We are a toy brand that sells to large retail chains. The chains want an interactive puppy for children from three years: a small talking robot dog with a spectacle-like face, hanging ears and wheels for paws. It drives forward, back, left and right by remote, turns its head, wags its tail during songs, lights its eyes and plays stories.

Children will lift it by any part and twist its head. They will also want to change its pose from standing to lying. It is used indoors on hard floors and low rugs. The chains reopen the price every year, so cost has to stay low without annual redesign.

The dog must obey our infrared wrist remote from ahead and from behind. It charges from our 5 V lead, whose round plug is 2.0 × 0.6 mm. Toy rules require that the cell be reached only with a tool, and that the fastener stay with its cover.

The maker is a contract toy factory with moulding, decorating, sewing and assembly halls. Its regional suppliers offer castings, stampings, turned and wire parts, springs, electronics, motors, rubber and packaging.

| Need | Target or limit |
|---|---|
| Volume | 100,000 a year |
| Factory price | at most US$11 |
| Standing size, length × width × height | at most 180 × 170 × 160 mm |
| Mass | at most 320 g |
| Supply and play time | 3.7 V, 0.7 h |
| Speed, unloaded | at least 0.25 m/s |
| Head, driven | at least 20° each way |
| Head, by hand | at least 40° each way |
| Tail, driven | at least 30° in all |
| Hind legs, by hand | at least 60° back from standing |
| Uneven floor | all wheels touch with 10 mm under one |
| Pull on any part that can be gripped | 90 N for 10 s |
| Twist on the head | 0.45 N m for 10 s |

**Design reasoning**

**What a child does to it**

The dog's own weight is a small load: 280 g, my mass allowance, is 2.75 N. The toy pull of 90 N is over thirty times that and sizes the legs, ears and tail. The 0.45 N m twist decides how the head is coupled to its drive. Driving loads decide only the motors and gears.

**Two driven paws, two that skid**

One chest motor driving both front wheels would need gearing through each posable shoulder. The axle lies 45 mm from the shoulder, so a train of 12 mm gears needs about five per leg, and both wheels would still turn alike. I put one small motor across each front leg instead. The dog steers by the difference between the wheels.

The rear wheels run free on hard, smooth ABS tyres, because they must slide sideways in a turn. With about 1 N on them, friction of 0.3 and a 110 mm wheelbase, turning takes 33 N mm. The driven tyres stand 51 mm each side of the middle, so each pushes 0.32 N, or 6 mN m at its 18.5 mm radius. The front tyres are soft TPE for grip.

The motor is a flat-sided 12 mm brushed type of 13,000 rpm. Four spur stages give 30/8 × 3 × 3 × 2.4 = 81 to 1. That makes 160 rpm, or 0.31 m/s on 37 mm wheels. The rated 0.2 mN m becomes 10.6 mN m at 90 % a stage, enough for the turn.

A child will also push the dog with its motors off. The third gear is therefore a notched wheel and a pinion with two spring arms, which click over at about 21 mN m at the wheel. Under the dog's own weight the tyre slips first: 0.9 N × 0.8 × 18.5 mm is 13 mN m.

**One motor for head and tail**

Head and tail move in the same songs. A second motor would add a driver, a fuse and leads, so the price decides for one. Its worm and two spur stages give 324 to 1, or 40 turns a minute.

A crank 12.5 mm behind the neck's axis, with a throw of 5.3 mm, runs its pin in a slotted lever and rocks the neck 25° each way. A wire rod from the same pin moves a 15.5 mm arm under the tail by 20° each way. The crank's rated 18 mN m gives at least 24 mN m at the neck (18/5.3 × 7.2). Bearing friction under a 0.6 N head is about 1 mN m, and its inertia adds less than that.

The worm cannot be driven backwards, so a rigid neck would put the child's twist into its teeth. The head is instead coupled to the neck by a sprung plate with two ridges, which I estimate leaves its notches at 90 mN m. It then turns by hand until a lug meets the collar, 45° each way. At 9.1 mm from the axis, 0.45 N m puts 49 N on that lug. The tail has a click clutch of 24 mN m, so its rod never carries more than about 1.6 N.

A sensor over the neck lever lets the controller park the head straight. The tail then rests at one end of its swing, which I accept for the saved motor.

**Legs that pose but must not come off**

Shoulders and hips are hollow 12 mm pivots, moulded in one piece with the leg. Each has a flange trapped behind the body's wall. A 90 N sideways pull at the wheel acts 45 to 47 mm from the pivot. With a drafted bore of up to 6.4 mm the section modulus is 156 mm³, so the bending stress is about 27 MPa, and ABS yields near 40. A 9 mm pivot with the same bore would reach over 70 MPa.

The shoulder's bore passes the motor lead and its plug. The hip's bore gives access to a screw. Squeezed rubber rings hold the pose, at an estimated 0.18 N m here and 0.14 N m at the knees. Weight on a front leg asks about 26 mN m at the worst angle. The hips swing 75° and the knees 60°.

The knee turns on a tongue of two 3.3 mm leaves, 10 mm wide, one from each half of the shin. Where it leaves the thigh, a sideways pull at the wheel makes 90 N × 23 mm. Loose leaves would slide on each other and see 57 MPa, and ABS yields near 40. I therefore glue the shin's halves together, on the leaves and all round the seam, so that the leaves bend as one at 29 MPa. The glue stops half a millimetre short of the ring's seat and sets before the thigh closes on the tongue. Inside the thigh it holds 470 N on about 80 mm², or 6 MPa, where a sound glued joint in ABS bears about 10.

The waist is a hollow spigot that rolls 10° each way. With 10 mm under one front wheel, the 103 mm track needs 5.6°.

**A cell under the gearbox**

At 3.7 V, 0.7 h from a 500 mAh cell allows an average of 0.71 A. A round 14 mm cell does not fit, since the belly has at most about 14 mm under the gearbox, door included. A pouch cell of 6 × 25 × 37 mm does, with foam that leaves it room to swell. The door rests on a ledge, so a push does not reach the cell. It has a tongue at the front and a captive M2 screw in a brass insert.

**Moulded pieces, few kinds**

At 100,000 a year, moulds pay for themselves and cut pieces do not. The shells are ABS, 1.5 to 2 mm thick, split along a seam and drafted about 1°. Their screws enter from below or from inner faces. The pivots' flanges are undercuts, so the inner arms and thighs need side slides.

Gears, neck post and clutches are acetal. The wheel gearbox's cover is nylon, because the acetal output shaft turns in it. One double gear serves in six places. The thighs are symmetrical, so one pair of moulds makes both sides. The tail is TPE: 90 N on its 4.6 mm stalk gives 5.4 MPa. The tail rod is stainless wire, and each rear axle is headed steel with a knurl. Motors, rings, screws, gear pins, cell and speaker are bought.

**Nine wires through a turning neck**

The main board lies on the gearbox, with all its sockets on top. Two wires pass each shoulder. Nine go up the 5.6 mm bore of the neck post, with a slack loop in the chest for the neck's swing. One infrared receiver looks ahead through the visor, and one looks up through a hole in the crown, for commands from behind. Every lead to the main board ends in a keyed plug.

**Building and opening it**

Legs, gearbox and head are built separately. The gearbox goes into the lower chest and the lower rump hooks on. Then come tail lever, spindle, rod, neck lever and main board, all from above. The hind legs are laid in and the rump closed. The front legs follow, the plugs are pressed in, and the upper chest closes with the head on it. The cell goes in last, through its door. Service reverses this; glued face parts stay with the head, and each glued shin stays whole with its wheel and knee ring.

**Check against the brief**

- Volume: met for the moulded pieces, which are nearly all the formed ones: 400 a day over 250 days, where one cavity at a minute a shot makes 480 in eight hours; a piece used twice in a dog gets two cavities, and the double gear six. Assembly time is still to be worked out.
- Price: not costed; quotes for parts, moulds and assembly must settle it before release. The shared head and tail motor, the common double gear, the symmetrical thighs and the timed motion without encoders serve it.
- Size: met, 160 × 150 × 143 mm standing within 180 × 170 × 160, widest over the rear wheels.
- Mass: to be weighed; the allowance is 280 g.
- Supply and play time: 3.7 V met; 0.7 h to be tested, as it needs an average below 0.71 A.
- Speed: met, 0.31 m/s unloaded where 0.25 is asked.
- Head: 45° by hand for the 40° needed, met. Driven, to be tested: the neck swings 25° each way, but play in the slot, the lever's notches and the post's flats can take about 5° of it, which leaves about 20°, right at the limit. Before release the 0.2 mm of play at the flats, which alone takes nearly 3°, must be halved.
- Tail: met, 40° in all, or about 37° after the play at the rod's ends, against 30°.
- Hind legs: met, 75° of at least 60°.
- Uneven floor: met, 5.6° needed of 10°.
- Remote and charging: receivers face ahead and up, and the socket takes the given plug; range to be tested from ahead and from behind.
- Eyes and stories: lights and speaker have their places and leads in the head; the boards are drawn bare, so both are to be tested.
- Cell access: met, with a captive screw.
- Pull: missed when a wheel is pulled fore or aft against its leg's end stop. There 90 N × 45 mm makes about 4 N m, and I expect lug and rib to bear 2.3. Before release they must be enlarged at shoulders and hips to bear 4.2 N m (90 N × 47 mm, the longer hind leg) and then tested, since a broken stop lets the leg turn too far and leaves loose bits inside the body. This may cost room beside the body's screws, and the gearbox stands only 0.4 mm from the right shoulder's lug. The model still has the smaller lugs and ribs. The knees' stops are yet to be worked out for 3 N m (90 N × 33 mm). Sideways the pivots and the glued knees have margin and are to be tested, since a shin that snaps off leaves sharp edges in a child's hand. Head, ears, nose, tail, front tyres and pressed axles also need the test.
- Twist: to be tested on the glued collar; the drive is protected by the clutch.

Steering depends on the rear tyres skidding, so turns will be poorer on rugs. That is open: above a friction of about 0.5 a turn asks more than the motors' rated torque. It must be tried on a low rug, and the rear tyres made slicker if the dog sticks, say in acetal, which needs a snap fit in place of the glue. Drops are not worked out here and need their own test.

design.py (build123d, millimetres) builds the pieces and their assembly, and ends with product, the parts list, where each made piece names the folder of its shop programs. Its other words: bodies: what moves as one, the first standing still; joins: how the copies of a body hold; joints: a tree, each at 0 in the pose drawn; stops: copies that meet at the end of a range; loops: pins that close a linkage; couples: gears, screws, belts and cables; followers: pushed along until they touch; rolls: how it runs on the floor; springs: their two ends; cables: drawn only; order: each copy with the way it comes from, and how far; show: about six seconds of the product at work; along: threaded on before the wire is fixed; limbs: a latch, tab or flap that bends as part of its piece; yearly: how many are made in a year; spec: the ratings, loads, sizes and flows of such a product; drives: what moves each axis. Part 1 of 3:

FILE: design.py
import functools
import math
from bisect import bisect

from build123d import *


# ---- Mouldings and screws
WALL, THICK_WALL = 1.8, 2  # the thicker one in wheels and hind legs
RIB = 1.2
DRAFT = 1.0
SEAM = 0.15  # show line between two shells
PLAY = 0.15  # a side, in moulded running fits
FAR = 45  # past the outside of every shell
SCREW, SCREW_HEAD, SCREW_HEAD_HIGH = 2, 3.8, 1.66  # pan-head tapping screw, 8 long in the shells
PILOT, CLEAR, BOSS = 1.6, 2.2, 4.4
WELL, TUBE = 4.4, 6.8  # recess for a screw's head, and the tube round it
SEAT, SOCKET = 1.4, 0.8  # floor under the head, and the socket that locates the boss

# ---- Forms, as rows of x, half width, height above and below the seam, fullness above and below, seam height, middle
CHEST = ((-66.5, 0, 0, 0, 2.2, 2.3), (-64, 8.5, 14.5, 11, 2.2, 2.3), (-57, 16.5, 25, 19.5, 2.1, 2.3), (-48, 21.5, 28.5, 24, 2, 2.4),
         (-38, 23, 25, 24, 2, 2.4), (-27, 22.5, 21, 21.5, 2, 2.6), (-14, 20.5, 17.5, 20, 2, 2.8), (0, 19.5, 16.5, 20.5, 2, 2.8), (4, 19.5, 16.5, 21, 2, 2.8))
RUMP = ((-4, 18, 15.5, 20.5, 2, 2.8), (0, 19.5, 16.5, 21, 2, 2.8), (9, 23, 19.5, 22, 2.2, 2.7), (20, 25, 23, 24, 2.6, 2.6),
        (30, 24, 22.5, 22.5, 2.6, 2.6), (38, 17, 15.5, 15.5, 2.6, 2.6), (42.5, 0, 0, 0, 2.5, 2.5))
HEAD = ((-44.5, 0, 0, 0, 2, 2, -3.5), (-40.5, 14, 9, 12.5, 2.1, 2, -3), (-34.5, 21.5, 15.5, 19.5, 2.2, 2.1, -2), (-28, 26.5, 23, 24.5, 2.3, 2.1, -0.3),
        (-20, 30, 30, 28.5, 2.3, 2.1, 1.8), (-9, 32, 32, 31, 2.2, 2.1, 3.1), (1.5, 30.7, 31.2, 30, 2.1, 2.1, 3.5), (12, 26, 27, 25.7, 2.1, 2.1, 3.5),
        (21, 17.5, 18.5, 17.5, 2.1, 2.1, 3.5), (27, 0, 0, 0, 2.1, 2.1, 3.5))
EAR = ((-18, 0, 0, 0, 2.6, 2.6, 0, 0), (-15, 6.5, 2.5, 2.1, 2.6, 2.6, 0, 0), (-8, 10, 3.1, 2.5, 2.6, 2.6, 0, -0.3), (2, 11, 3.4, 2.7, 2.6, 2.6, 0, -0.3),
       (12, 12, 4, 3.5, 2.6, 2.6, 0, 1.5), (22, 13, 4, 3.5, 2.6, 2.6, 0, 3.7), (29, 8.5, 3, 2.5, 2.6, 2.6, 0, 3.7), (32, 0, 0, 0, 2.6, 2.6, 0, 3.2))
UPPER_ARM = ((-13, 0, 0, 0, 3, 3), (-9, 9.5, 7.5, 5.2, 3, 3), (-1, 13, 10.5, 6.3, 3.2, 3), (7, 13, 12.5, 6.3, 3.2, 3), (14.5, 12, 12.5, 6.1, 3.2, 3),
             (21, 8.5, 9, 4.5, 3, 3), (25, 0, 0, 0, 3, 3))
FOREARM = ((-35, 0, 0, 0, 3, 3), (-31, 8, 7.5, 4.3, 3, 3), (-22, 11.5, 10, 6, 3, 3), (-12, 13, 10.3, 6.6, 3, 3), (-2, 13.6, 10, 6.6, 3, 3),
           (7.5, 10.5, 8.5, 5.3, 3, 3), (13, 0, 0, 0, 3, 3))
THIGH = ((-15, 0, 0, 0, 2.4, 2.5), (-11, 9, 7, 5.3, 2.4, 2.5), (-3, 12.7, 11, 7.2, 2.4, 2.5), (4.5, 13, 13, 7.2, 2.4, 2.5), (12, 11.5, 13, 6.5, 2.4, 2.5),
         (19.5, 8, 9, 4.7, 2.4, 2.5), (23.5, 0, 0, 0, 2.4, 2.5))
SHIN = ((-33.5, 0, 0, 0, 3, 2.5, 0, 1.5), (-29.5, 9, 6, 4.6, 3, 2.5, 0, 2.2), (-19, 11.8, 9, 7, 3, 2.5, 0, 3), (-8, 13.3, 12, 10.5, 3, 2.5, 0, 2.8),
        (3, 13, 13.2, 12.7, 3, 2.5, 0, 2.5), (13.5, 9.5, 9.5, 10, 3, 2.5, 0, 2.5), (19, 0, 0, 0, 3, 2.5, 0, 2.5))
TAIL = ((34.1, 23.2, 3.6, 28), (35.4, 25, 2.7, 30), (37.3, 27.9, 2.3, 31), (39.8, 32, 2.5, 35), (43.5, 36.4, 3.2, 50), (47.7, 38.7, 4.1, 74),
        (53, 39.5, 4.8, 90), (56, 39.5, 3.8, 92), (57.5, 39.4, 1.9, 92), (57.9, 39.4, 0.4, 92))  # x, z, radius, lean

# ---- Body: origin in the waist on the seam, x to the rear
BODY_HIGH, BODY_PITCH = 56.8, 4
WAIST_GAP, WAIST_SPIGOT, WAIST_FLANGE = 0.15, 10.5, 12.3  # radii of spigot and flange
WAIST_ROLL, WAIST_LUG, WAIST_LUG_HIGH = 10, 15.5, 2.4
CHEST_POSTS = ((-52.5, 15, 0, 10.5), (-52.5, -15, 0, 10.5), (-19.3, 17.2, 0, 6.5), (-19.3, -17.2, 0, 6.5))  # x, y, top of the tube, end of the pilot hole
RUMP_POSTS = ((10, 13, 0, 14), (10, -13, 0, 14), (38, 7.4, 0, 10), (38, -7.4, 0, 10))
SHOULDER_X, SHOULDER_FACE, SHOULDER_SWING = -41.7, 23.1, 15
HIP_X, HIP_FACE, HIP_SWING = 21.3, 25.3, 75
PIVOT, PIVOT_BORE, PIVOT_PAD, PIVOT_WALL = 12, 6, 18, 3.9  # one piece with its leg: 26 MPa under a pull of 90 N at the wheel
PIVOT_FLANGE, SHOULDER_FLANGE, FLANGE_THICK = 17, 14.4, 2.7  # the shoulder's flange is oval, to pass the chest's front screw
STOP_LUG, STOP_LUG_WIDE, LUG_BEVEL, STOP_RIB = 11, 6, 1.4, 3  # lug and rib bear 2.3 N m; the hip's lug is bevelled to pass the rump's wall
RING_CORD, RING_SEAT, RING_GROOVE = 1.5, 14.55, 1.9  # dry friction ring 12 x 1.5 in NBR of 70 Shore A, squeezed by 15 %: it holds about 0.18 N m
LEAD_IN = 0.5  # where a ring meets the edge of its seat
COLLAR = ((-23.5, 0), (-27.5, 8), (-36, 14.2), (-44, 16.7), (-52, 16.8), (-60, 13.5), (-65, 7), (-66, 0))
COLLAR_TOP = ((-68, 19.4), (-50, 19.5), (-30, 24.3))  # dished under the head
DECK_Z, DECK_SLOPE = 17, 4  # seat of the collar, at the neck
BAY = ((-11, 13), (-48.5, 13), (-52, 9.8), (-56.2, 9.3))  # takes one 602535 pouch cell
DOOR = ((-10.3, 13.7), (-48.8, 13.7), (-53.3, 9.5), (-56, 9.2))  # wider than the bay, it lies on a ledge, so no push on it reaches the cell
BAY_ROOF, DOOR_SWING = -9.6, 30  # swung so far about its front edge, the door's tongue is free
DOOR_TONGUE, TONGUE_SEAT, DOOR_TONGUE_THICK, DOOR_EDGE_Z = 5, -17, 1.5, -20.2
DOOR_SCREW, DOOR_SEAT, DOOR_SCREW_SEAT, DOOR_SCREW_LONG = (-7.5, 0), -16.4, -18.3, 6  # ISO 7045 M2, captive
INSERT, INSERT_LONG, KEEPER, KEEPER_THICK = 3, 4, 4, 0.5  # heat-set insert M2, and the washer that keeps the screw in the door
CELL_X, CELL_LONG, CELL_WIDE, CELL_THICK = -29.8, 37, 25, 6
PAD, PAD_SQUEEZED, DOOR_RIBS = (28, 12, 3.6), 2.6, (-4.5, 0, 4.5)  # foam on the door's ribs; it leaves the cell room to swell
CELL_PLUG, LEAD_SLOT, LEAD_SLOT_Y = (6.6, 10, 3.4), (5.6, 1.8), -7.8  # the plug lies loose in the bay's nose, and lifts out on its lead

# ---- Legs: x down the limb, z outward from the seam
FRONT_SEAM_Y, REAR_SEAM_Y = 30, 33
FRONT_AXLE, ELBOW_BEND = (43.8, -11), -22
FRONT_R, TYRE_FROM, TYRE_TO, TYRE_LIP = 18.5, 14.5, 28.1, 1.1
RIM_R, DOME_R, FRONT_DOME, HUB_HOLE = 16.7, 15.7, 37.6, 4.8
DRUM_SEAT, DRUM_FLOOR_R, DRUM_R, CASE_R = 7.5, 12.8, 15.4, 14.7
DRUM_SCREWS, COVER_THICK = ((-4, 10.1), (-4, -10.1)), 2
ARM_POSTS, PIVOT_COLLAR = ((12, 0, 0.8, 9.5),), -2
SPINE_FROM, SPINE_ANGLE, SPINE_LONG, SPINE_TOP = (0, 4.6), -6.5, 41.5, 4.5  # a deep rib leads a pull at the wheel up to the pivot
KNEE_X, KNEE_BEND, KNEE_ON_SHIN = 14, 23, (-31.8, 7.2)
KNEE_SWING, KNEE_MIDDLE = 30, -18  # each way from the middle
KNEE_CUP, TONGUE_R, TONGUE_WIDE, TONGUE_THICK = 10.9, 7.2, 10, 3.3  # the tongue is two leaves of this thickness, glued together to bend as one
KNEE_POST, KNEE_RING, KNEE_SEAT = 8, 7.5, 10.3  # friction ring 7.5 x 1.5 in NBR of 90 Shore A, squeezed by 23 %: it holds about 0.14 N m
THIGH_POSTS = ((0, 0, 0.3, 9),)  # inside the hip's pivot
SHIN_POSTS = ((11.5, 6, 0.8, 7.5), (-15, 0, 0.8, 7.5))
REAR_R, REAR_MIDDLE, REAR_WIDE, REAR_DOME_R, REAR_DOME = 18.5, 23.8, 14, 15.4, 18.2
HUB_FLOOR, HUB_FLOOR_R = -10.2, 12.3
REAR_RIB, REAR_RIB_R = 0.7, 14.2  # half width and radius of the rib in the tyre on which hub and dome seat
AXLE, AXLE_LONG, AXLE_HEAD, AXLE_HEAD_HIGH, AXLE_BEARING = 3, 18.5, 5.2, 1.2, 9.2

# ---- Gears and motors, all
MODULE, SHIFT, BACKLASH = 0.4, 0.3, 0.07
MOTOR_TEETH, PINION_TEETH, WHEEL_TEETH, OUTPUT_TEETH, CRANK_TEETH = 8, 10, 30, 24, 36
LAYER, GEAR_FACE, GEAR_HUB = 2.6, 2, 3.1  # teeth that pass over each other stand 0.6 apart, and 0.3 at the worst of their float
GEAR_PIN, LONG_PIN, SHORT_PIN = 1.5, 15, 12.5
GATE_R, GATE_DIMPLE, GATE_SUNK = 3.9, 1.6, 0.3  # a double gear's gate lies in a dimple of its flat back, clear of its seat and of the next gear
GATE_LUG = 2.6  # from the axis; the clutch pinion's gate lies on a lug in the empty side of the cup
RATCHET_R, RATCHET_TEETH, RATCHET_DEEP, RATCHET_FLANK = 4.3, 12, 0.25, 30  # slip clutches of the wheels and the tail
PAWL_R, PAWL_THICK, PAWL_HUB, PAWL_SPOKE = 3.7, 0.8, 3.6, 1.4  # two spring arms of a quarter turn each, strained by 1.2 % as they click over
PAWL_BENDS = 33  # an arm bends as if hinged so many degrees from its spoke
WHEEL_PAWLS, TAIL_PAWLS, PAWL_TORQUE = 1.2, 3, 0.008  # their heights, and the N m that they pass for each mm of it
MOTOR_D, MOTOR_FLATS, MOTOR_LONG, MOTOR_BOSS, MOTOR_SHAFT = 12, 10, 15, 4, 1  # N20 can
MOTOR_TAGS, MOTOR_RPM, MOTOR_RATED, MOTOR_STALL = 3.8, 13000, 0.0002, 0.0008
SHORT_SHAFT, LONG_SHAFT = 3.4, 11
MOTOR_Z = 11.8  # face of a wheel motor
OUTPUT_D, OUTPUT_HEX, HEX_LONG, BEARING_TOP = 5, 4, 3.4, 27.8
SLEEVE_TOP, JOURNAL_PLAY = 33.4, 0.1  # the cover bears the output shaft and, further out, the wheel's hub
WORM_R, WORM_TURNS, WORM_HUB, WORM_HUB_D = 2, 5, 2.5, 3.6  # the hub is slimmer than the thread, so the wheel's teeth pass it
CASE_FLOOR = BAY_ROOF + RIB
WORM_GEAR_AT, HEAD_MOTOR_X = (-28.2, 1.6), -20.6
CASE_EARS, EAR_THICK = ((-42.6, -10.1), (-14, 3.4)), 1.3
BOARD_POSTS, BOARD_Z, BOARD_THICK = ((-25.8, 10.8), (-24, -8.8)), 9.2, 1.2
MAIN_BOARD = ((-41, 15.3), (-24.5, 15.3), (-8.5, 10))  # it covers the linkage, and all leads lie on top of it
SOCKETS = {"left": (-38.1, -12, -90, 2), "right": (-38.1, 12, -90, 2), "eyes": (-33.2, 4.5, -90, 4), "key": (-33.2, -3.9, -90, 5),
           "cell": (-28.9, -11.8, -90, 3), "head": (-11.4, -6.8, 90, 2)}  # x, y, turn, poles
SOCKET_PITCH, SOCKET_AXIS, SOCKET_MOUTH = 1.2, 0.75, 2.2  # JST ACH, 2 A: keyed plugs, 1.4 thick and 4.3 long, that are pressed in from above

# ---- Neck and tail
NECK_X, HEAD_Z, HEAD_TURN = -50, 47.5, 45
CRANK_FROM_NECK, CRANK_THROW, CRANK_PIN = 12.5, 5.3, 2.2
CRANK_TOP, ROD_Z, LEVER_Z, LEVER_THICK = 4.4, 5.4, 6.4, 1.6
LEVER_PIN, LEVER_BOSS, LEVER_FLAG, HOME_SENSOR = 2.6, 4.6, 23.2, 21.8  # the lever's tip lies under the sensor when the neck is straight
SENSOR_WINDOW = (3.8, 3.1, 0.5)
POST, POST_BORE, POST_FLATS, POST_FLANGE = 9, 5.6, 8, 14  # the plugs pass its bore edgeways
DOG, DOG_POINT = 3.8, 1.5  # two pointed dogs on the post find the lever's notches from 20 degrees off
GROMMET, GROMMET_BORE, GROMMET_LONG, GROMMET_SLIT = 6.3, 3, 4, 1
NECK_BEARING = (12.5, 18.4)
HUB_Z, HUB_THICK = -27.6, 4.5  # seat of the head on the post's flange
CLUTCH, CLUTCH_THICK, SPRING_OUTER, SPRING_WIRE, SPRING_COILS, SPRING_FITTED, SPRING_FREE = 14.6, 2.3, 12, 1, 3, 7, 12.5
DETENT, DETENT_TIP, DETENT_FLANK, DETENT_FROM = 0.5, 0.6, 30, 5.2  # the head clicks in where it looks along the neck's lever
SHIM, CLIP, CLIP_THICK, CLIP_GROOVE = (15, 0.5), 16, 1, 8  # DIN 988 and DIN 6799 for a 9 mm shaft
HEAD_LIFT = 0.8  # the clutch plate's sleeve meets the shim when the head is pulled up this far
HEAD_LUG, HEAD_LUG_WIDE, HEAD_LUG_Z = (7.6, 10.6), 5, 17.1  # from the neck's axis; it meets the ends of a notch in the collar
ROD_WIRE, ROD_EYE, ROD_EYE_ARC, ROD_RUN, ROD_BEND, ROD_BEND_R, ROD_END, ROD_HOOK = 1.2, 1.85, 280, 52.3, 40, 4, 14.7, 9.2
TAIL_X, TAIL_FOOT, TAIL_FOOT_Z, TAIL_BASE, TAIL_LEAN = 32, 10.2, 5, 20.8, 25
TAIL_FLANGE, TAIL_FLANGE_THICK = 13.6, 3  # lies under the rump's tube all round
TAIL_ARM, TAIL_ARM_ANGLE, TAIL_ARM_Z, TAIL_POST, TAIL_SQUARE, TAIL_PEG = 15.5, 103, 0.3, 4, 3.2, 11
TAIL_STEP, SPINDLE_PIN = -6, 2  # the lever's shoulder stands here, and the spindle turns in the lever
ROD_GUARD = (17, 34, 11.5)  # a rib over the rod, from x to x at y: the hook can lift 3 of the 6.7 that would free it

# ---- Head: origin on the neck's axis
HEAD_POSTS = ((-35.5, 0, -1, 9), (8, 20, 8, 20), (8, -20, 8, 20))
VISOR = ((0, 22), (2.4, 22.1), (5.3, 24), (13, 23.6), (19.4, 22), (22.3, 18), (23.7, 14.7), (21.2, 9.9), (13, 10.7), (4.8, 11.5), (2.5, 15.4), (0, 15.6))
FRAME = ((0, 24.3), (3, 24.5), (5, 26), (14, 25.5), (21, 23.4), (25, 17), (26, 15.2), (35, 14), (35, 10.8), (25.6, 12.2), (22.4, 8), (13, 8.8), (3.8, 9.8),
         (1.6, 13.7), (0, 13.9))
FRAME_PROUD, FRAME_END, VISOR_THICK, VISOR_END = 0.35, -12.5, 3, -21
NOSE_AT, NOSE, NOSE_PEG = (-41, 1.3), (4.4, 5.7, 4.3), 3
UPPER_LIP = ((10, -3.2), (7, -4.5), (3.4, -5.3), (0, -4.7))
MOUTH = ((10.3, -3.3), (7.8, -7.2), (4.6, -10.7), (0, -12.2))
MOUTH_X, MOUTH_THICK, TONGUE, TONGUE_Z, TONGUE_PEG, TONGUE_CREASE = -40.1, 1, (9.6, 2.2), -7, 2, 0.4
CROWN_HOLE = (-8.5, 2.5)  # window of the upper receiver
CHARGE_PORT, CHARGE_PORT_AT = 2.6, (8, 1.4)  # for the USB lead's round plug, 2.0 x 0.6
EAR_Y, EAR_Z, EAR_FLARE, EAR_TOE = 34.5, 3.4, 5.8, 5.6
EAR_WALL, EAR_SCREW, EAR_SCREW_SEAT, EAR_PINS = 1.5, (16.5, 2.5), -2.4, ((-9, -0.3), (25, 3.7))
EAR_SCREW_D, EAR_SCREW_LONG, EAR_WELL = 1.4, 5, 3.4
EAR_PEG, EAR_PEG_LONG, EAR_PEG_WING, EAR_WING_THICK = (8, 8), 7.3, 1.6, 2
EAR_WING_STEP = 1.5  # the front wing lies so much nearer the ear, so that both bear on the round head
GRILLE_AT, GRILLE_HOLE, GRILLE_RINGS = (-22, 8), 1.8, ((0, 1), (3.8, 5), (7.6, 10))
SPEAKER, SPEAKER_Z, SPEAKER_TRAY, SPEAKER_MAGNET, SPEAKER_DEEP = 23, -14, 2.6, 12, 4.6
CLAMP_SPAN, CLAMP_ANGLE = 14.3, 60
MASK_Z, MASK_POSTS, MASK_HIGH = 8.6, ((-9, 23.5), (-9, -23.5)), 19
EYE_BOARD, EYE_BOARD_X, EYE_MAST = (37, 14), -13, (9, 8)  # the mast holds a second receiver under the crown's window
HEAD_SOCKETS = {"eyes": (0, 1.5, 0, 4), "key": (-5, 2.5, 180, 5), "speaker": (2.6, 2.5, 180, 2)}  # on the backs of eye board and key board
MOTOR_WIRE, NECK_WIRE, SPEAKER_TAGS = 0.8, 0.7, 9  # 28 and 30 AWG
BUTTON, BUTTON_Z, BUTTON_X, BUTTON_FLANGE = 8, 3.5, 27.2, 24.2  # the flange floats, so no tolerance holds the switch down
KEY_BOARD, KEY_BOARD_X, KEY_BOARD_DROP = (25, 14), 14, 9
JACK, JACK_LEGS, JACK_LEG = (4.8, 4.4, 7.2), 2.54, 0.8  # upright charging socket
SWITCH, SWITCH_BODY, SWITCH_HIGH, SWITCH_KNOB, SWITCH_TRAVEL = 6, 3.5, 5, 3.5, 0.25  # tactile switch 6 x 6 x 5


def polar(r, angle, about=(0, 0)):
    return (about[0] + r * math.cos(math.radians(angle)), about[1] + r * math.sin(math.radians(angle)))


def bearing(a, b):
    return math.degrees(math.atan2(b[1] - a[1], b[0] - a[0]))


def meet(a, ra, b, rb):
    """The point ra from a and rb from b, left of the line from a to b."""
    d = math.dist(a, b)
    return polar(ra, bearing(a, b) + math.degrees(math.acos((ra * ra + d * d - rb * rb) / (2 * ra * d))), a)


def centres(a, b):
    return MODULE * (a + b) / 2


def both_sides(points):
    """A closed outline from its half at positive second coordinates."""
    return [*points, *((u, -v) for u, v in reversed(points) if v)]


# ---- Sizes that follow
SLOPE = math.tan(math.radians(DRAFT))
PIN_A = polar(centres(PINION_TEETH, OUTPUT_TEETH), -math.degrees(math.asin(centres(PINION_TEETH, WHEEL_TEETH) / 2 / centres(PINION_TEETH, OUTPUT_TEETH))))
PIN_B = (PIN_A[0], -PIN_A[1])
MOTOR_AT = (PIN_A[0] - math.sqrt(centres(MOTOR_TEETH, WHEEL_TEETH) ** 2 - PIN_A[1] ** 2), 0)
GEARS_Z = MOTOR_Z + RIB + 0.05
COVER_Z = GEARS_Z + 4 * LAYER
WHEEL_RATIO = WHEEL_TEETH / MOTOR_TEETH * (WHEEL_TEETH / PINION_TEETH) ** 2 * OUTPUT_TEETH / PINION_TEETH  # 81
CRANK_RATIO = WHEEL_TEETH * WHEEL_TEETH / PINION_TEETH * CRANK_TEETH / PINION_TEETH  # 324
CRANK_AT = (NECK_X + CRANK_FROM_NECK, 0)
IDLER_AT = meet(CRANK_AT, centres(PINION_TEETH, CRANK_TEETH), WORM_GEAR_AT, centres(PINION_TEETH, WHEEL_TEETH))
WORM_Y, WORM_Z = WORM_GEAR_AT[1] - (MODULE * (WHEEL_TEETH / 2 - SHIFT) + WORM_R), CASE_FLOOR + MOTOR_FLATS / 2
WORM_LEAD = math.pi * MODULE
TRAIN_Z = WORM_Z - LAYER / 2
LID_Z = TRAIN_Z + 3 * LAYER
NECK_SWING = math.degrees(math.asin(CRANK_THROW / CRANK_FROM_NECK))  # 25 degrees each way
CRANK_ANGLE = 90 + NECK_SWING
CRANK_PIN_AT = polar(CRANK_THROW, CRANK_ANGLE, CRANK_AT)
ROD_KNEE = polar(ROD_BEND_R, ROD_BEND - 90, (ROD_RUN, ROD_BEND_R - ROD_EYE))
ROD_TIP = polar(ROD_END + ROD_WIRE, ROD_BEND, ROD_KNEE)
TAIL_PIN_AT = meet(CRANK_PIN_AT, math.hypot(*ROD_TIP), (TAIL_X, 0), TAIL_ARM)
TAIL_ANGLE = bearing((TAIL_X, 0), TAIL_PIN_AT) - TAIL_ARM_ANGLE
TAIL_ENDS = [bearing((TAIL_X, 0), meet(CRANK_AT, math.hypot(*ROD_TIP) + way * CRANK_THROW, (TAIL_X, 0), TAIL_ARM)) - TAIL_ARM_ANGLE - TAIL_ANGLE for way in (1, -1)]
TAIL_RANGE = [math.floor(10 * TAIL_ENDS[0]) / 10, math.ceil(10 * TAIL_ENDS[1]) / 10]  # 20 degrees each way from straight
BODY = Pos(0, 0, BODY_HIGH) * Rot(0, BODY_PITCH, 0)
SHOULDER, HIP = (BODY * Pos(SHOULDER_X, 0, 0)).position, (BODY * Pos(HIP_X, 0, 0)).position
REAR_AXLE = polar(math.hypot(*KNEE_ON_SHIN), KNEE_BEND + bearing(KNEE_ON_SHIN, (0, 0)), (KNEE_X, 0))
FRONT_LEAN = -math.degrees(math.acos((SHOULDER.Z - FRONT_R) / math.hypot(*FRONT_AXLE))) - bearing((0, 0), FRONT_AXLE)  # all four tyres on the floor
THIGH_LEAN = math.degrees(math.acos((HIP.Z - REAR_R) / math.hypot(*REAR_AXLE))) - bearing((0, 0), REAR_AXLE)
SHOULDER_KEY = 90 - BODY_PITCH - FRONT_LEAN  # the stop lug points to the rear
FOREARM_AT = Pos(*FRONT_AXLE) * Rot(0, 0, ELBOW_BEND)
PIVOT_LONG = PIVOT_WALL + PLAY  # from the body's face to the pivot's flange
CLUTCH_Z = HEAD_Z + HUB_Z + HUB_THICK
GROOVE_Z = CLUTCH_Z + CLUTCH_THICK + SPRING_FITTED + SHIM[1]
POST_TOP = GROOVE_Z + 2.2
TAIL_SEAT_Z = TAIL_FOOT_Z + TAIL_FLANGE_THICK + 0.3
ROD_SLIDE = round(TAIL_ARM * math.sin(math.radians(WAIST_ROLL)), 1)  # of the hook in the tail lever, as the waist rolls
HUB_SCREW_Z = BEARING_TOP + 0.2 + HEX_LONG + RIB
WHEEL_HUB = HUB_HOLE + 2 * RIB
GEAR_FOOT = (LAYER - GEAR_FACE) / 2
GEAR_SEAT = GEAR_FOOT - 0.05  # of a double gear, above the start of its layer
CELL_PLUG_X = BAY[-1][0] + CELL_PLUG[0] / 2 + 0.05
PAD_Z = BAY_ROOF - CELL_THICK - PAD_SQUEEZED
TAIL_PAWLS_Z = TAIL_ARM_Z + SEAT - TAIL_PAWLS
JACK_AT = (CHARGE_PORT_AT[0], CHARGE_PORT_AT[1] - BUTTON_Z + KEY_BOARD_DROP - KEY_BOARD[1] / 2)  # on the key board
EYE_OUTLINE = [(x, y) for y, x in both_sides([(-EYE_BOARD[1] / 2, EYE_BOARD[0] / 2), (EYE_BOARD[1] / 2, EYE_BOARD[0] / 2), (EYE_BOARD[1] / 2, EYE_MAST[0] / 2 + 1),
                                              (EYE_BOARD[1] / 2 + 1, EYE_MAST[0] / 2), (EYE_BOARD[1] / 2 + EYE_MAST[1], EYE_MAST[0] / 2)])]
SUB, CUT = Mode.SUBTRACT, Mode.INTERSECT


# ---- Bodies that the pieces are cut from
def section_at(rows, x):
    """A form's row at x. The squares of its three radii run on smooth curves, so a radius of 0 closes it as a dome."""
    xs = [row[0] for row in rows]
    k = min(max(bisect(xs, x) - 1, 0), len(xs) - 2)
    h, t, out = xs[k + 1] - xs[k], (x - xs[k]) / (xs[k + 1] - xs[k]), []
    for column in range(1, 8):
        v = [(*row, 0, 0)[column] ** (2 if column < 4 else 1) for row in rows]
        slopes = []
        for i in (k, k + 1):
            j = min(max(i, 1), len(xs) - 2)
            a, b = (v[j] - v[j - 1]) / (xs[j] - xs[j - 1]), (v[j + 1] - v[j]) / (xs[j + 1] - xs[j])
            slopes.append(a + (b - a) * (2 * xs[i] - xs[j - 1] - xs[j]) / (xs[j + 1] - xs[j - 1]))
        value = (1 + 2 * t) * (1 - t) ** 2 * v[k] + t * t * (3 - 2 * t) * v[k + 1] + h * t * (1 - t) * ((1 - t) * slopes[0] - t * slopes[1])
        out.append(math.sqrt(max(value, 0)) if column < 4 else value)
    return out


def inset(rows, wall):
    """The rows of the surface that lies wall inside a form."""
    steps, pick = [polar(wall, angle) for angle in range(-80, 81, 10)], min if wall > 0 else max
    return [(row[0], *(pick(section_at(rows, row[0] + dx)[c] - dr for dr, dx in steps) for c in range(3)), *row[4:]) if row[1]
            else (row[0] + (wall if row is rows[0] else -wall), *row[1:]) for row in rows]


@functools.cache
def skin(rows, side, wall=0):
    """A smooth closed body that has the form's shape above (side 1) or below (-1) its seam, and leans in from the seam for draft."""
    rows, wires = inset(rows, wall) if wall else rows, []
    first, last = (90 if row[1] else 2 for row in (rows[0], rows[-1]))
    ends = [1 if angle == 2 else 0 for angle in (first, last)]
    for k in range(26):
        run = math.cos(math.radians(first + (180 - last - first) * k / 25))
        x = rows[0][0] + (rows[-1][0] - rows[0][0]) * (ends[0] - run) / sum(ends)
        half, up, down, n_up, n_down, seam, middle = section_at(rows, x)
        high, n = (up, n_up) if side > 0 else (down, n_down)
        points = []
        for angle in range(-90, 270, 15):
            c, s = polar(1, angle)
            r = (abs(c) ** n + abs(s) ** n) ** (-1 / n)
            points.append(Vector(x, middle + (half - 1.5 * SLOPE * high * r * s) * r * c, seam + side * high * r * s))
        wires.append(Wire([Edge.make_spline(points, periodic=True, parameters=list(range(25)))]))
    return Solid.make_loft(wires)


def box(x0, x1, y0, y1, z0, z1):
    return Solid.make_box(abs(x1 - x0), abs(y1 - y0), abs(z1 - z0), Plane((min(x0, x1), min(y0, y1), min(z0, z1))))


def rod(start, end, d):
    way = Vector(end) - Vector(start)
    return Solid.make_cylinder(d / 2, way.length, Plane(start, z_dir=way))


def pin(at, z0, z1, d):
    return rod((*at[:2], z0), (*at[:2], z1), d)


def post(at, tip, root, d, draft=DRAFT):
    """A round post or core pin along Z, d across at its tip and wider toward its root."""
    long = abs(root - tip)
    return Solid.make_cone(d / 2, d / 2 + long * math.tan(math.radians(draft)), long, Plane((*at[:2], tip), z_dir=(0, 0, root - tip)))


def rib(x0, x1, y0, y1, tip, root, draft=DRAFT):
    """A rib or block along Z, of these sizes at its tip and wider toward its root."""
    (x0, x1), (y0, y1), more = sorted((x0, x1)), sorted((y0, y1)), abs(root - tip) * math.tan(math.radians(draft))
    return Solid.make_loft([Wire.make_polygon([(x0 - e, y0 - e, z), (x1 + e, y0 - e, z), (x1 + e, y1 + e, z), (x0 - e, y1 + e, z)])
                            for z, e in ((tip, 0), (root, more))], ruled=True)


def prism(points, plane, start, end, radius=0, grow=0, taper=0):
    """An outline with rounded corners, grown all round and extruded from start to end."""
    with BuildPart() as body:
        with BuildSketch(plane.offset(start)) as outline:
            Polygon(*points, align=None)
            if radius:
                fillet([v for v in outline.vertices() if abs(v.X) > 1e-6], radius)
            if grow:
                offset(amount=grow)
        extrude(amount=end - start, dir=plane.z_dir, taper=taper)
    return body.part


def turned(*runs):
    """A body of revolution about Z. Each run is a point (r, z), or the two further points of an arc."""
    edges, at = [], runs[0]
    for run in (*runs[1:], runs[0]):
        points = [Vector(r, 0, z) for r, z in ((at, *run) if isinstance(run[0], tuple) else (at, run))]
        edges.append(Edge.make_three_point_arc(*points) if len(points) == 3 else Edge.make_line(*points))
        at = (points[-1].X, points[-1].Z)
    return Solid.revolve(Face(Wire(edges)), 360, Axis.Z)


def dome(r, rim, top):
    """The run of a spherical cap from its rim to the axis."""
    radius = (r * r + (top - rim) ** 2) / (2 * (top - rim))
    return (r / 2, top - radius + math.sqrt(radius ** 2 - r * r / 4)), (0, top)


def beyond(side, at=0):
    """All that lies across the seam from the shell on that side."""
    return box(-2 * FAR, 2 * FAR, -2 * FAR, 2 * FAR, side * at, -side * 2 * FAR)


def beyond_head(side, at=0):
    """The same for the head, whose seam dips toward the muzzle."""
    xs = [HEAD[0][0] - 0.5 + (HEAD[-1][0] - HEAD[0][0] + 1) * k / 18 for k in range(19)]
    line = [Vector(x, -2 * FAR, section_at(HEAD, x)[5] + side * at) for x in xs]
    corners = [line[-1], *(Vector(x, -2 * FAR, z) for x, z in ((2 * FAR, line[-1].Z), (2 * FAR, -side * 2 * FAR), (-2 * FAR, -side * 2 * FAR), (-2 * FAR, line[0].Z))), line[0]]
    return Solid.extrude(Face(Wire([Edge.make_spline(line), *Wire.make_polygon(corners, close=False).edges()])), (0, 4 * FAR, 0))


def tubes(posts):
    return [post(p, p[2], -FAR, TUBE) for p in posts]


def wells(posts):
    """Recess, clearance hole and locating socket of each screw."""
    return [post(p, p[2] - SOCKET - SEAT, -FAR, WELL).fuse(pin(p, p[2] - 3, p[2], CLEAR), pin(p, p[2] - SOCKET, p[2] + 1, BOSS + 0.1)) for p in posts]


def bosses(posts):
    return [post(p, p[2] - SOCKET, FAR, BOSS) for p in posts]


def pilot(at, mouth, end):
    """The hole in which a tapping screw forms its thread."""
    return post(at, end, mouth, PILOT - 0.15, 0.7)


def pilots(posts):
    return [pilot(p, p[2] - SOCKET - 1, p[3]) for p in posts]


def screw_places(posts):
    return [Pos(p[0], p[1], p[2] - SOCKET - SEAT) * Rot(180, 0, 0) for p in posts]


def spacer(at, neighbour, tip, root):
    """A block beside a gear's pin that keeps the gear at its height, on the side away from the neighbouring wheel."""
    return Pos(*at) * Rot(0, 0, bearing(neighbour, at)) * rib(0.3, 2.1, -1.7, 1.7, tip, root)


def teeth(count, shift):
    """The outline of an involute wheel, with a tooth on +X."""
    pitch, pressure = MODULE * count / 2, math.radians(20)
    base, root, tip = pitch * math.cos(pressure), pitch + MODULE * (shift - 1.25), pitch + MODULE * (shift + (1 if shift < 0 else 0.85))
    thick = MODULE * (math.pi / 2 + 2 * shift * math.tan(pressure)) - BACKLASH

    def half(r):
        angle = math.acos(min(base / r, 1))
        return math.degrees(thick / 2 / pitch + math.tan(pressure) - pressure - math.tan(angle) + angle)

    low, edges = max(base, root), []
    flank = [low, 0.6 * low + 0.4 * tip, tip]
    for k in range(count):
        at = 360 * k / count
        for way in (-1, 1):
            edges.append(Edge.make_three_point_arc(*(polar(r, at + way * half(r)) for r in flank)))
            if low > root:
                edges.append(Edge.make_line(polar(root, at + way * half(low)), polar(low, at + way * half(low))))
        edges.append(Edge.make_line(polar(tip, at - half(tip)), polar(tip, at + half(tip))))
        edges.append(Edge.make_line(polar(root, at + half(low)), polar(root, at + 360 / count - half(low))))
    return Face(Wire(edges))


def tip_radius(count):
    return MODULE * (count / 2 + 1 - SHIFT)


def mesh(a, turn, count, b, other):
    """How far the wheel at b is turned so that it meshes with the wheel at a."""
    line = bearing(a, b)
    return line + 180 + 180 / other - (turn - line) * count / other


def pawl_nose(more=0):
    """The outline of a spring arm's nose on +X, or with more that of its notch."""
    tip = 0.1 + more
    root = tip + (RATCHET_R + RATCHET_DEEP - PAWL_R - PAWL_THICK / 2) / math.tan(math.radians(RATCHET_FLANK))
    return both_sides([(PAWL_R - PAWL_THICK / 2 + 0.1, root), (PAWL_R + PAWL_THICK / 2, root), (RATCHET_R + RATCHET_DEEP + more, tip)])


def pawls(z, high):
    """The inner half of a slip clutch: a hub with two spring arms, one leading and one trailing, so that it slips alike both ways."""
    outer, end = PAWL_R + PAWL_THICK / 2, pawl_nose()[0][1]
    with BuildPart() as arms:
        with BuildSketch(Plane.XY.offset(z)):
            Circle(outer)
            Circle(outer - PAWL_THICK, mode=SUB)
            split(bisect_by=Plane.XZ.offset(-end), keep=Keep.TOP)
            with PolarLocations(0, 2):
                Polygon(*pawl_nose()[::-1], align=None)
            Rectangle(PAWL_SPOKE, PAWL_R, align=(Align.CENTER, Align.MAX))
            Circle(PAWL_HUB / 2)
        extrude(amount=high)
    return arms.part


def ratchet(z, high):
    """The notched room of a slip clutch's outer half."""
    with BuildPart() as room:
        with BuildSketch(Plane.XY.offset(z)):
            Circle(RATCHET_R)
            with PolarLocations(0, RATCHET_TEETH):
                Polygon(*pawl_nose(0.02)[::-1], align=None)
        extrude(amount=high)
    return room.part


# ---- Chest and rump
def waist_slab(x0, x1, side):
    """A plate across the body from x0 to x1 at the seam; it thins away from the seam."""
    lean = side * FAR * SLOPE * 0.7
    return prism([(x0 - lean * side, -side * FAR), (x1 + lean * side, -side * FAR), (x1 - lean * side, side * FAR), (x0 + lean * side, side * FAR)], Plane.XZ, -FAR, FAR)


def stop_rib(x, face, angle, side):
    """The rib that a pivot's lug meets when it points angle to the rear of straight down."""
    (xa, za), (xb, zb) = (polar(STOP_LUG_WIDE / 2, angle - 90 + side * 90, polar(r, angle - 90, (x, 0))) for r in (PIVOT / 2, STOP_LUG - 0.2))
    inner, more = abs(face) - PIVOT_LONG - FLANGE_THICK, 0.6 * FAR * SLOPE
    with BuildPart() as stop:
        add(prism([(xa, za), (xb, zb), (xb + more, side * FAR), (xa - more, side * FAR)], Plane.XZ, -FAR, FAR))
        add(rib(xb - STOP_RIB, xb + 2, math.copysign(inner, face), math.copysign(FAR, face), 0, side * FAR), mode=CUT)
        add(rod((x, -FAR, 0), (x, FAR, 0), PIVOT_FLANGE + 0.5), mode=SUB)
    return stop.part


def pivot_pads(x, face, angle, side):
    """The thickened walls behind a pair of leg pivots, with their stops."""
    inner, half = face - PIVOT_WALL, STOP_LUG + 0.5
    return [s for way in (-1, 1) for s in (rib(x - half, x + half, way * inner, way * FAR, -side * 0.5, side * FAR, 0.6), stop_rib(x, way * face, angle, side))]


def pivot_seat(x, d, start, end):
    """A bore across the seam, flared there so that it draws the pivot or its ring in as the shells close."""
    flare = both_sides([(x - d / 2 - LEAD_IN, 0), (x - d / 2 + LEAD_IN, 3.6 * LEAD_IN), (x + d / 2 - LEAD_IN, 3.6 * LEAD_IN), (x + d / 2 + LEAD_IN, 0)])
    return rod((x, start, 0), (x, end, 0), d).fuse(prism(flare, Plane.XZ, -start, -end))


def pivot_bores(x, face):
    return [pivot_seat(x, d, way * (face + 1), way * (face - deep)) for way in (-1, 1) for d, deep in ((PIVOT + 2 * PLAY, PIVOT_WALL + 0.5), (RING_SEAT, RING_GROOVE))]


def waist_stop(side):
    """The ledge that the lug on the rump's flange meets."""
    (ya, za), (yb, zb) = (polar(WAIST_LUG_HIGH, side * (WAIST_ROLL + 90), polar(r, side * WAIST_ROLL)) for r in (WAIST_FLANGE + 1, WAIST_LUG))
    with BuildPart() as stop:
        add(prism([(ya, za), (yb, zb), (yb + 0.5, side * FAR), (ya - 0.5, side * FAR)], Plane.YZ, -FAR, FAR))
        add(rib(-WAIST_GAP - 2 * WALL, 0, 0, FAR, 0, side * FAR), mode=CUT)
    return stop.part


def chest_blank(side):
    with BuildPart() as blank:
        add(skin(CHEST, side))
        add(rod((SHOULDER_X, -SHOULDER_FACE, 0), (SHOULDER_X, SHOULDER_FACE, 0), PIVOT_PAD))
        add(waist_slab(-2 * FAR, -WAIST_GAP, side), mode=CUT)
    return blank.part


def chest_room(side):
    with BuildPart() as room:
        add(skin(CHEST, side, WALL))
        add(waist_slab(-2 * FAR, -WAIST_GAP - WALL, side), mode=CUT)
        add([*pivot_pads(SHOULDER_X, SHOULDER_FACE, 90 + side * SHOULDER_SWING, side), waist_stop(side)], mode=SUB)
        add(beyond(side, max(side, 0) * SEAM))
    return room.part


def waist_bore(more=0):
    return rod((-WAIST_GAP - WALL - 0.5, 0, 0), (1, 0, 0), 2 * (WAIST_SPIGOT + PLAY + more))


def bay(grow, top, outline=BAY):
    return prism(both_sides(outline), Plane.XY, top, -FAR / 1.5, radius=1.2, grow=grow, taper=-DRAFT)


def tongue_slot(more=0):
    half = DOOR_TONGUE / 2 + 0.2 + more
    return rib(BAY[-1][0] - WALL - 0.5 - more, BAY[-1][0] + 0.6 + more, -half, half, TONGUE_SEAT - more, 0)


def door_tab(more, top):
    """The outline of the door's tab for its screw, from top down through the belly."""
    half = TUBE / 2 + more
    return post(DOOR_SCREW, top, -FAR, 2 * half).fuse(rib(BAY[0][0] - 2, DOOR_SCREW[0] - 0.5, 0.1 - half, half - 0.1, top, -FAR))


def make_lower_chest():
    case_posts, stop, ends = [(*at, WORM_Z) for at in CASE_EARS], CELL_PLUG_X + CELL_PLUG[0] / 2 + 0.1, CELL_PLUG[1] / 2 + 0.1
    with BuildPart() as room:
        add(chest_room(-1))
        add([*tubes(CHEST_POSTS), bay(WALL, BAY_ROOF + RIB), *(post(p, p[2], BAY_ROOF, BOSS) for p in case_posts)], mode=SUB)
        add([rib(BAY[0][0], 0, -TUBE / 2 - SEAT, TUBE / 2 + SEAT, DOOR_SEAT + RIB, -FAR), post(DOOR_SCREW, BAY_ROOF - 1, DOOR_SEAT, INSERT + 2 * RIB)], mode=SUB)
    with BuildPart() as pocket:
        add(bay(0.05, BAY_ROOF, DOOR))
        add(skin(CHEST, -1, RIB), mode=SUB)
        add([bay(0, BAY_ROOF), door_tab(PLAY, DOOR_SEAT)])
        add(rib(stop, stop + 1, -ends - 1, ends + 1, BAY_ROOF - CELL_PLUG[2], 0, 0.6), mode=SUB)  # parts the plug from the cell
        add([rib(stop - RIB, stop + 0.5, way * ends, way * (ends + 1), BAY_ROOF - CELL_PLUG[2], 0, 0.6) for way in (-1, 1)], mode=SUB)
    with BuildPart() as chest:
        add(chest_blank(-1))
        add(room.part, mode=SUB)
        add(pocket.part, mode=SUB)  # battery bay
        add([*wells(CHEST_POSTS), *pivot_bores(SHOULDER_X, SHOULDER_FACE), waist_bore(), tongue_slot()], mode=SUB)
        add([pin(DOOR_SCREW, DOOR_SEAT - 1, DOOR_SEAT + INSERT_LONG + 0.8, INSERT), *(pilot(p, p[2] + 1, BAY_ROOF + 0.7) for p in case_posts)], mode=SUB)
        with Locations((CELL_PLUG_X, LEAD_SLOT_Y, BAY_ROOF)):
            Box(*LEAD_SLOT, 4, mode=SUB)  # the flat plug for the board passes, but not the cell's
    return chest.part


def above_deck(drop=0):
    return Pos(NECK_X, 0, DECK_Z - drop) * Rot(0, -DECK_SLOPE, 0) * box(-FAR, FAR, -FAR, FAR, 0, FAR)


def collar_outline(grow, draft):
    """The collar's outline as a tall body that narrows (draft 1) or widens (-1) upward."""
    middle, wires = Vector((COLLAR[0][0] + COLLAR[-1][0]) / 2, 0), []
    for z in (DECK_Z - 6, DECK_Z + 18):
        more = grow - draft * SLOPE * (z - DECK_Z)
        points = [Vector(*p, z) + (Vector(p) - middle).normalized() * more for p in both_sides(COLLAR)]
        wires.append(Wire([Edge.make_spline(points, periodic=True, parameters=list(range(len(points) + 1)))]))
    return Solid.make_loft(wires, ruled=True)


def collar_seat(wall=0):
    return collar_outline(wall, -1) & above_deck(wall)


def make_upper_chest():
    neck = (NECK_X, 0)
    with BuildPart() as room:
        add(chest_room(1))
        add(collar_seat(WALL), mode=SUB)
        add([*bosses(CHEST_POSTS), post(neck, NECK_BEARING[0], FAR, POST + 4)], mode=SUB)
    with BuildPart() as chest:
        add(chest_blank(1))
        add(collar_seat(), mode=SUB)
        add(room.part, mode=SUB)
        add(post(neck, NECK_BEARING[1], DECK_Z - 1, POST_FLANGE))  # neck bearing
        add([*pilots(CHEST_POSTS), *pivot_bores(SHOULDER_X, SHOULDER_FACE), waist_bore()], mode=SUB)
        add(post(neck, NECK_BEARING[0] - 0.1, FAR, POST + 0.2), mode=SUB)
    return chest.part


def under_head(drop=0):
    with BuildPart() as room:
        with BuildSketch(Plane.XZ):
            with BuildLine():
                top = ThreePointArc(*((x, z - drop) for x, z in COLLAR_TOP))
                Polyline(top @ 1, (0, (top @ 1).Y), (0, 0), (COLLAR_TOP[0][0], 0), top @ 0)
            make_face()
        extrude(amount=FAR, both=True)
    return room.part


def collar_form(wall):
    with BuildPart() as form:
        add(skin(CHEST, 1, wall))
        add(collar_outline(-PLAY - wall, 1), mode=CUT)
        add(under_head(wall), mode=CUT)
    return form.part


def make_collar():
    edge = [polar(HEAD_LUG_WIDE / 2 + 0.06, 90 - HEAD_TURN, polar(r, 180 - HEAD_TURN)) for r in (0, 2 * HEAD_LUG[1])]
    with BuildPart() as notch:  # its ends stop the head, so a twist by hand never reaches the gears
        add(prism(both_sides([*edge, (-FAR, 0)]), Plane.XY, 0, FAR))
        add(pin((0, 0), 0, FAR, 2 * HEAD_LUG[1] + 1.6), mode=CUT)
    with BuildPart() as collar:
        add(collar_form(0))
        add(above_deck(), mode=CUT)
        add(collar_form(WALL), mode=SUB)
        add([pin((NECK_X, 0), 0, FAR, POST_FLANGE + 1.6), Pos(NECK_X, 0) * notch.part], mode=SUB)
    return collar.part


def make_battery_door():
    front, half = DOOR[-1][0], DOOR_TONGUE / 2
    with BuildPart() as outline:
        add([prism(both_sides(DOOR), Plane.XY, BAY_ROOF, -FAR, radius=1.2), door_tab(0, DOOR_SEAT + 1)])
    with BuildPart() as room:
        add(skin(CHEST, -1, RIB))
        add([post(DOOR_SCREW, DOOR_SEAT, -FAR, TUBE - 0.2), *(rib(CELL_X - PAD[0] / 2, CELL_X + PAD[0] / 2, y - 0.5, y + 0.5, PAD_Z, -FAR) for y in DOOR_RIBS)], mode=SUB)
        add(rib(front, front + WALL, -half, half, BAY_ROOF - CELL_PLUG[2] - 0.1, -FAR), mode=SUB)  # carries the tongue, and keeps the plug in its place
    with BuildPart() as door:
        add(skin(CHEST, -1))
        add(outline.part, mode=CUT)
        add(room.part, mode=SUB)
        add(box(front - WALL, front + 1, 0.1 - half, half - 0.1, TONGUE_SEAT + 0.1, TONGUE_SEAT + 0.1 + DOOR_TONGUE_THICK))  # tongue
        add([post(DOOR_SCREW, DOOR_SCREW_SEAT, -FAR, WELL), pin(DOOR_SCREW, -FAR, 0, CLEAR), pin(DOOR_SCREW, DOOR_SEAT - KEEPER_THICK - 0.1, 0, KEEPER + 0.3)], mode=SUB)
    return door.part


def waist_spigot(side):
    """One half of the hollow spigot that the chest closes on, with its flange and stop lug."""
    back = -WAIST_GAP - WALL - 2 * PLAY
    with BuildPart() as spigot:
        add(rod((back - WALL - 1, 0, 0), (0, 0, 0), 2 * WAIST_FLANGE))
        add(box(back - WALL - 1, 0, 0, WAIST_LUG, -WAIST_LUG_HIGH, WAIST_LUG_HIGH))
        add(waist_slab(back - WALL, back, side), mode=CUT)
        add(rod((back - 0.5, 0, 0), (WAIST_GAP + 1, 0, 0), 2 * WAIST_SPIGOT))
    return spigot.part


def spigot_bore(more=0):
    return rod((-8, 0, 0), (WAIST_GAP + WALL + 0.5, 0, 0), 2 * (WAIST_SPIGOT - 1.3 + more))


def rump_blank(side):
    with BuildPart() as blank:
        add(skin(RUMP, side))
        add(waist_slab(WAIST_GAP, 2 * FAR, side), mode=CUT)
        add([rod((HIP_X, -HIP_FACE, 0), (HIP_X, HIP_FACE, 0), PIVOT_PAD), waist_spigot(side)])
    return blank.part


def rump_room(side):
    with BuildPart() as room:
        add(skin(RUMP, side, WALL))
        add(waist_slab(WAIST_GAP + WALL, 2 * FAR, side), mode=CUT)
        add(pivot_pads(HIP_X, HIP_FACE, THIGH_LEAN + BODY_PITCH + (HIP_SWING if side > 0 else 0), side), mode=SUB)
        add(beyond(side, max(side, 0) * SEAM))
    return room.part


def rump_gussets(side):
    """Ribs that tie the two front posts to the flank and to the waist."""
    return [rib(*sides, side * 0.5, side * FAR, 0.6) for x, y, *heights in RUMP_POSTS[:2] for sides in ((x - 0.5, x + 0.5, y, 3 * y), (0, x, y - 0.5, y + 0.5))]


def make_lower_rump():
    with BuildPart() as room:
        add(rump_room(-1))
        add([*tubes(RUMP_POSTS), *rump_gussets(-1), post((TAIL_X, 0), TAIL_STEP - 0.1, -FAR, TAIL_POST + 1.4)], mode=SUB)
    with BuildPart() as rump:
        add(rump_blank(-1))
        add(room.part, mode=SUB)
        add([*wells(RUMP_POSTS), *pivot_bores(HIP_X, HIP_FACE), spigot_bore()], mode=SUB)
        add(post((TAIL_X, 0), TAIL_STEP - 14, TAIL_STEP, TAIL_POST - 1) & skin(RUMP, -1, WALL), mode=SUB)  # foot bearing of the tail lever, cored down to the wall
    return rump.part

def make_upper_rump():
    with BuildPart() as room:
        add(rump_room(1))
        add([*bosses(RUMP_POSTS), *rump_gussets(1), post((TAIL_X, 0), TAIL_SEAT_Z, FAR, TAIL_FLANGE + 1.2)], mode=SUB)
        add(rib(*ROD_GUARD[:2], ROD_GUARD[2] - RIB / 2, ROD_GUARD[2] + RIB / 2, ROD_Z + ROD_WIRE / 2 + ROD_SLIDE + 0.3, FAR, 0.6), mode=SUB)
        add([rib(x + 1, FAR, y - 1.5, y + 1.5, 2 * SEAM, FAR) for x, y, *heights in RUMP_POSTS[2:]], mode=SUB)  # tie the rear bosses to the wall
    with BuildPart() as rump:
        add(rump_blank(1))
        add(room.part, mode=SUB)
        add([*pilots(RUMP_POSTS), *pivot_bores(HIP_X, HIP_FACE), spigot_bore()], mode=SUB)
        add(post((TAIL_X, 0), TAIL_SEAT_Z - 1, FAR, TAIL_FOOT + 0.35), mode=SUB)  # bearing of the tail
    return rump.part


def make_tail():
    """TPE of 85 Shore A, which tears at about 12 MPa; a pull of 90 N makes 5.4 in the stalk."""
    base = Plane((0, 0, TAIL_BASE), x_dir=(0, 1, 0), z_dir=(math.sin(math.radians(TAIL_LEAN)), 0, math.cos(math.radians(TAIL_LEAN))))
    with BuildPart() as tail:
        add(pin((0, 0), TAIL_FOOT_Z, FAR, TAIL_FOOT))
        split(bisect_by=base, keep=Keep.BOTTOM)
        with BuildSketch(base.offset(-0.2)):
            Circle(TAIL_FOOT / 2 - 0.1)
        for x, z, r, lean in TAIL:
            with BuildSketch(Plane((x - TAIL_X, 0, z), x_dir=(0, 1, 0), z_dir=(math.sin(math.radians(lean)), 0, math.cos(math.radians(lean))))):
                Circle(r)
        loft()
        add(pin((0, 0), TAIL_FOOT_Z, TAIL_FOOT_Z + TAIL_FLANGE_THICK, TAIL_FLANGE))
        add(rib(*[way * (TAIL_SQUARE / 2 - 0.15) for way in (-1, 1, -1, 1)], TAIL_FOOT_Z + TAIL_PEG + 0.5, TAIL_FOOT_Z - 1), mode=SUB)  # socket
    return tail.part


# ---- Legs
def pivot_stub(face, along, bevel=0):
    """A leg's pivot, for a body whose side lies at z = face: pad, journal, and a flange that measures along in X and has the stop lug on +X."""
    with BuildPart() as stub:
        with BuildSketch(Plane.XY.offset(face - PIVOT_LONG)):
            Ellipse(along / 2, PIVOT_FLANGE / 2)
            Rectangle(STOP_LUG, STOP_LUG_WIDE, align=(Align.MIN, Align.CENTER))
        extrude(amount=-FLANGE_THICK)
        add(post((0, 0), face - PIVOT_LONG, -FAR, 2 * (STOP_LUG - bevel), 45) & pin((0, 0), -FAR, 0, 2 * STOP_LUG), mode=CUT)
        add([pin((0, 0), face - PIVOT_LONG, face + PLAY, PIVOT), post((0, 0), face + PLAY, face + 2.8, PIVOT_PAD)])
    return stub.part


def pivot_ribs(top, end):
    """A collar inside the leg, and ribs that lead the pivot's load from it into the shell."""
    return [post((0, 0), top, -FAR, PIVOT_BORE + 3), rib(-FAR, end, -RIB / 2, RIB / 2, -1, -FAR), rib(-RIB / 2, RIB / 2, -FAR, FAR, -1, -FAR)]


@functools.cache
def arm(side, wall=0):
    """Upper arm and forearm as one body, which creases at the elbow."""
    return skin(UPPER_ARM, side, wall).fuse(FOREARM_AT * skin(FOREARM, side, wall))


def on_forearm(points, *rest):
    return [((at := (FOREARM_AT * Pos(*p)).position).X, at.Y, *rest) for p in points]


def drum_seat(wall=0):
    return FOREARM_AT * turned((0, DRUM_SEAT - wall), (DRUM_FLOOR_R + 0.2 + wall / 2, DRUM_SEAT - wall), (DRUM_R + 1.6 + wall, TYRE_FROM), (0, TYRE_FROM))


def can(z0, z1, more=0):
    """The flat-sided outline of a motor, flats toward X."""
    return pin((0, 0), z0, z1, MOTOR_D + 2 * more) & box(-MOTOR_FLATS / 2 - more, MOTOR_FLATS / 2 + more, -FAR, FAR, z0, z1)


@functools.cache
def make_left_inner_arm():
    posts, face = [*ARM_POSTS, *on_forearm(DRUM_SCREWS, 0)], SHOULDER_FACE - FRONT_SEAM_Y
    with BuildPart() as room:
        add([arm(-1, WALL), beyond(-1)])
        add([*tubes(posts), *pivot_ribs(PIVOT_COLLAR, ARM_POSTS[0][0])], mode=SUB)
        add(Pos(*SPINE_FROM) * Rot(0, 0, SPINE_ANGLE) * rib(-1, SPINE_LONG, -RIB / 2, RIB / 2, SPINE_TOP, -FAR, 0.6), mode=SUB)
        add(FOREARM_AT * rib(MOTOR_AT[0] - 3.5, MOTOR_AT[0] + 3.5, -RIB / 2, RIB / 2, MOTOR_Z - MOTOR_LONG - 0.8, -FAR), mode=SUB)  # behind the motor
    with BuildPart() as shell:
        add(arm(-1))
        add(Rot(0, 0, SHOULDER_KEY) * pivot_stub(face, SHOULDER_FLANGE))
        add(room.part, mode=SUB)
        add([*wells(posts), post((0, 0), 0, -FAR, PIVOT_BORE)], mode=SUB)  # the motor's lead and its plug pass the pivot
    return shell.part


@functools.cache
def make_left_outer_arm():
    through = on_forearm(DRUM_SCREWS, 0)
    with BuildPart() as room:
        add([arm(1, WALL), beyond(1, SEAM)])
        add(drum_seat(WALL), mode=SUB)
        add(bosses([*ARM_POSTS, *through]), mode=SUB)
    with BuildPart() as shell:
        add(arm(1))
        add(drum_seat(), mode=SUB)
        add(room.part, mode=SUB)
        add([*pilots(ARM_POSTS), *(pin(p, -1, TYRE_FROM, CLEAR) for p in through)], mode=SUB)
        add(FOREARM_AT * Pos(*MOTOR_AT) * can(2, TYRE_FROM, 0.1), mode=SUB)  # the motor passes, and locates the drum
    return shell.part


def make_right_inner_arm():
    return mirror(make_left_inner_arm(), about=Plane.XZ)


def make_right_outer_arm():
    return mirror(make_left_outer_arm(), about=Plane.XZ)


def drum_form(wall):
    top, step = COVER_Z + wall, TYRE_FROM - 0.3
    if wall:
        return turned((0, DRUM_SEAT + wall), (DRUM_FLOOR_R - wall / 2, DRUM_SEAT + wall), (CASE_R - 1.35, GEARS_Z - 0.6), (CASE_R - 1.15, top), (0, top))
    return turned((0, DRUM_SEAT), (DRUM_FLOOR_R, DRUM_SEAT), ((DRUM_R - 0.8, DRUM_SEAT + 3), (DRUM_R, step)), (CASE_R + 0.15, step), (CASE_R, top), (0, top))


def make_drum():
    """The fixed white drum between leg and tyre is the case of the wheel's gears."""
    with BuildPart() as room:
        add(drum_form(RIB))
        add(Pos(*MOTOR_AT) * (post((0, 0), MOTOR_Z + RIB - 0.1, 0, MOTOR_D + 2 * RIB) & rib(-MOTOR_FLATS / 2 - RIB, MOTOR_FLATS / 2 + RIB, -FAR, FAR, MOTOR_Z + 2, 0)), mode=SUB)
        add([post(PIN_A, GEARS_Z + GEAR_SEAT, 0, 3.6), post(PIN_B, GEARS_Z - 0.05, 0, 3.6), spacer(PIN_B, PIN_A, GEARS_Z + LAYER + GEAR_SEAT, 0)], mode=SUB)
        add([s for p in DRUM_SCREWS for s in (post(p, COVER_Z, 0, BOSS), Pos(*p) * Rot(0, 0, bearing((0, 0), p)) * rib(0, 5, -1.7, 1.7, COVER_Z, 0))], mode=SUB)
    with BuildPart() as drum:
        add(drum_form(0))
        add(room.part, mode=SUB)  # inside
        add(Pos(*MOTOR_AT) * (post((0, 0), MOTOR_Z, 0, MOTOR_D + 0.05) & rib(-MOTOR_FLATS / 2 - 0.025, MOTOR_FLATS / 2 + 0.025, -FAR, FAR, MOTOR_Z, 0)), mode=SUB)
        add([pin(MOTOR_AT, MOTOR_Z - 1, GEARS_Z + 1, MOTOR_BOSS + 0.1), *(pilot(p, mouth, (DRUM_SEAT + COVER_Z) / 2) for p in DRUM_SCREWS for mouth in (0, FAR))], mode=SUB)
        add([pin(p, COVER_Z + RIB - LONG_PIN, FAR, GEAR_PIN - 0.02) for p in (PIN_A, PIN_B)], mode=SUB)
    return drum.part


def make_drum_cover():
    with BuildPart() as cover:
        add(pin((0, 0), COVER_Z, COVER_Z + COVER_THICK, 2 * CASE_R))
        chamfer(cover.faces().sort_by(Axis.Z)[-1].edges(), 1)
        add([post((0, 0), SLEEVE_TOP, COVER_Z + 1, WHEEL_HUB + 2.4), spacer(PIN_B, (0, 0), COVER_Z - LAYER + 0.05, COVER_Z + 1)])
        add([pin((0, 0), 0, FAR, OUTPUT_D + JOURNAL_PLAY), post((0, 0), BEARING_TOP, FAR, WHEEL_HUB + JOURNAL_PLAY)], mode=SUB)
        add([*(pin(p, 0, FAR, CLEAR) for p in DRUM_SCREWS), *(pin(p, 0, FAR, GEAR_PIN + 0.05) for p in (PIN_A, PIN_B))], mode=SUB)
    return cover.part


def front_wheel_form(wall):
    step = TYRE_TO - TYRE_LIP
    if wall:
        return turned((0, TYRE_FROM), (RIM_R - RIB + 0.05, TYRE_FROM), (RIM_R - RIB - 0.12, step - 2.5), (DOME_R - wall, step), dome(DOME_R - wall, step, FRONT_DOME - wall))
    return turned((0, TYRE_FROM + TYRE_LIP), (RIM_R + 0.1, TYRE_FROM + TYRE_LIP), (RIM_R - 0.02, step), (DOME_R, step), (DOME_R - 0.1, TYRE_TO), dome(DOME_R - 0.1, TYRE_TO, FRONT_DOME))
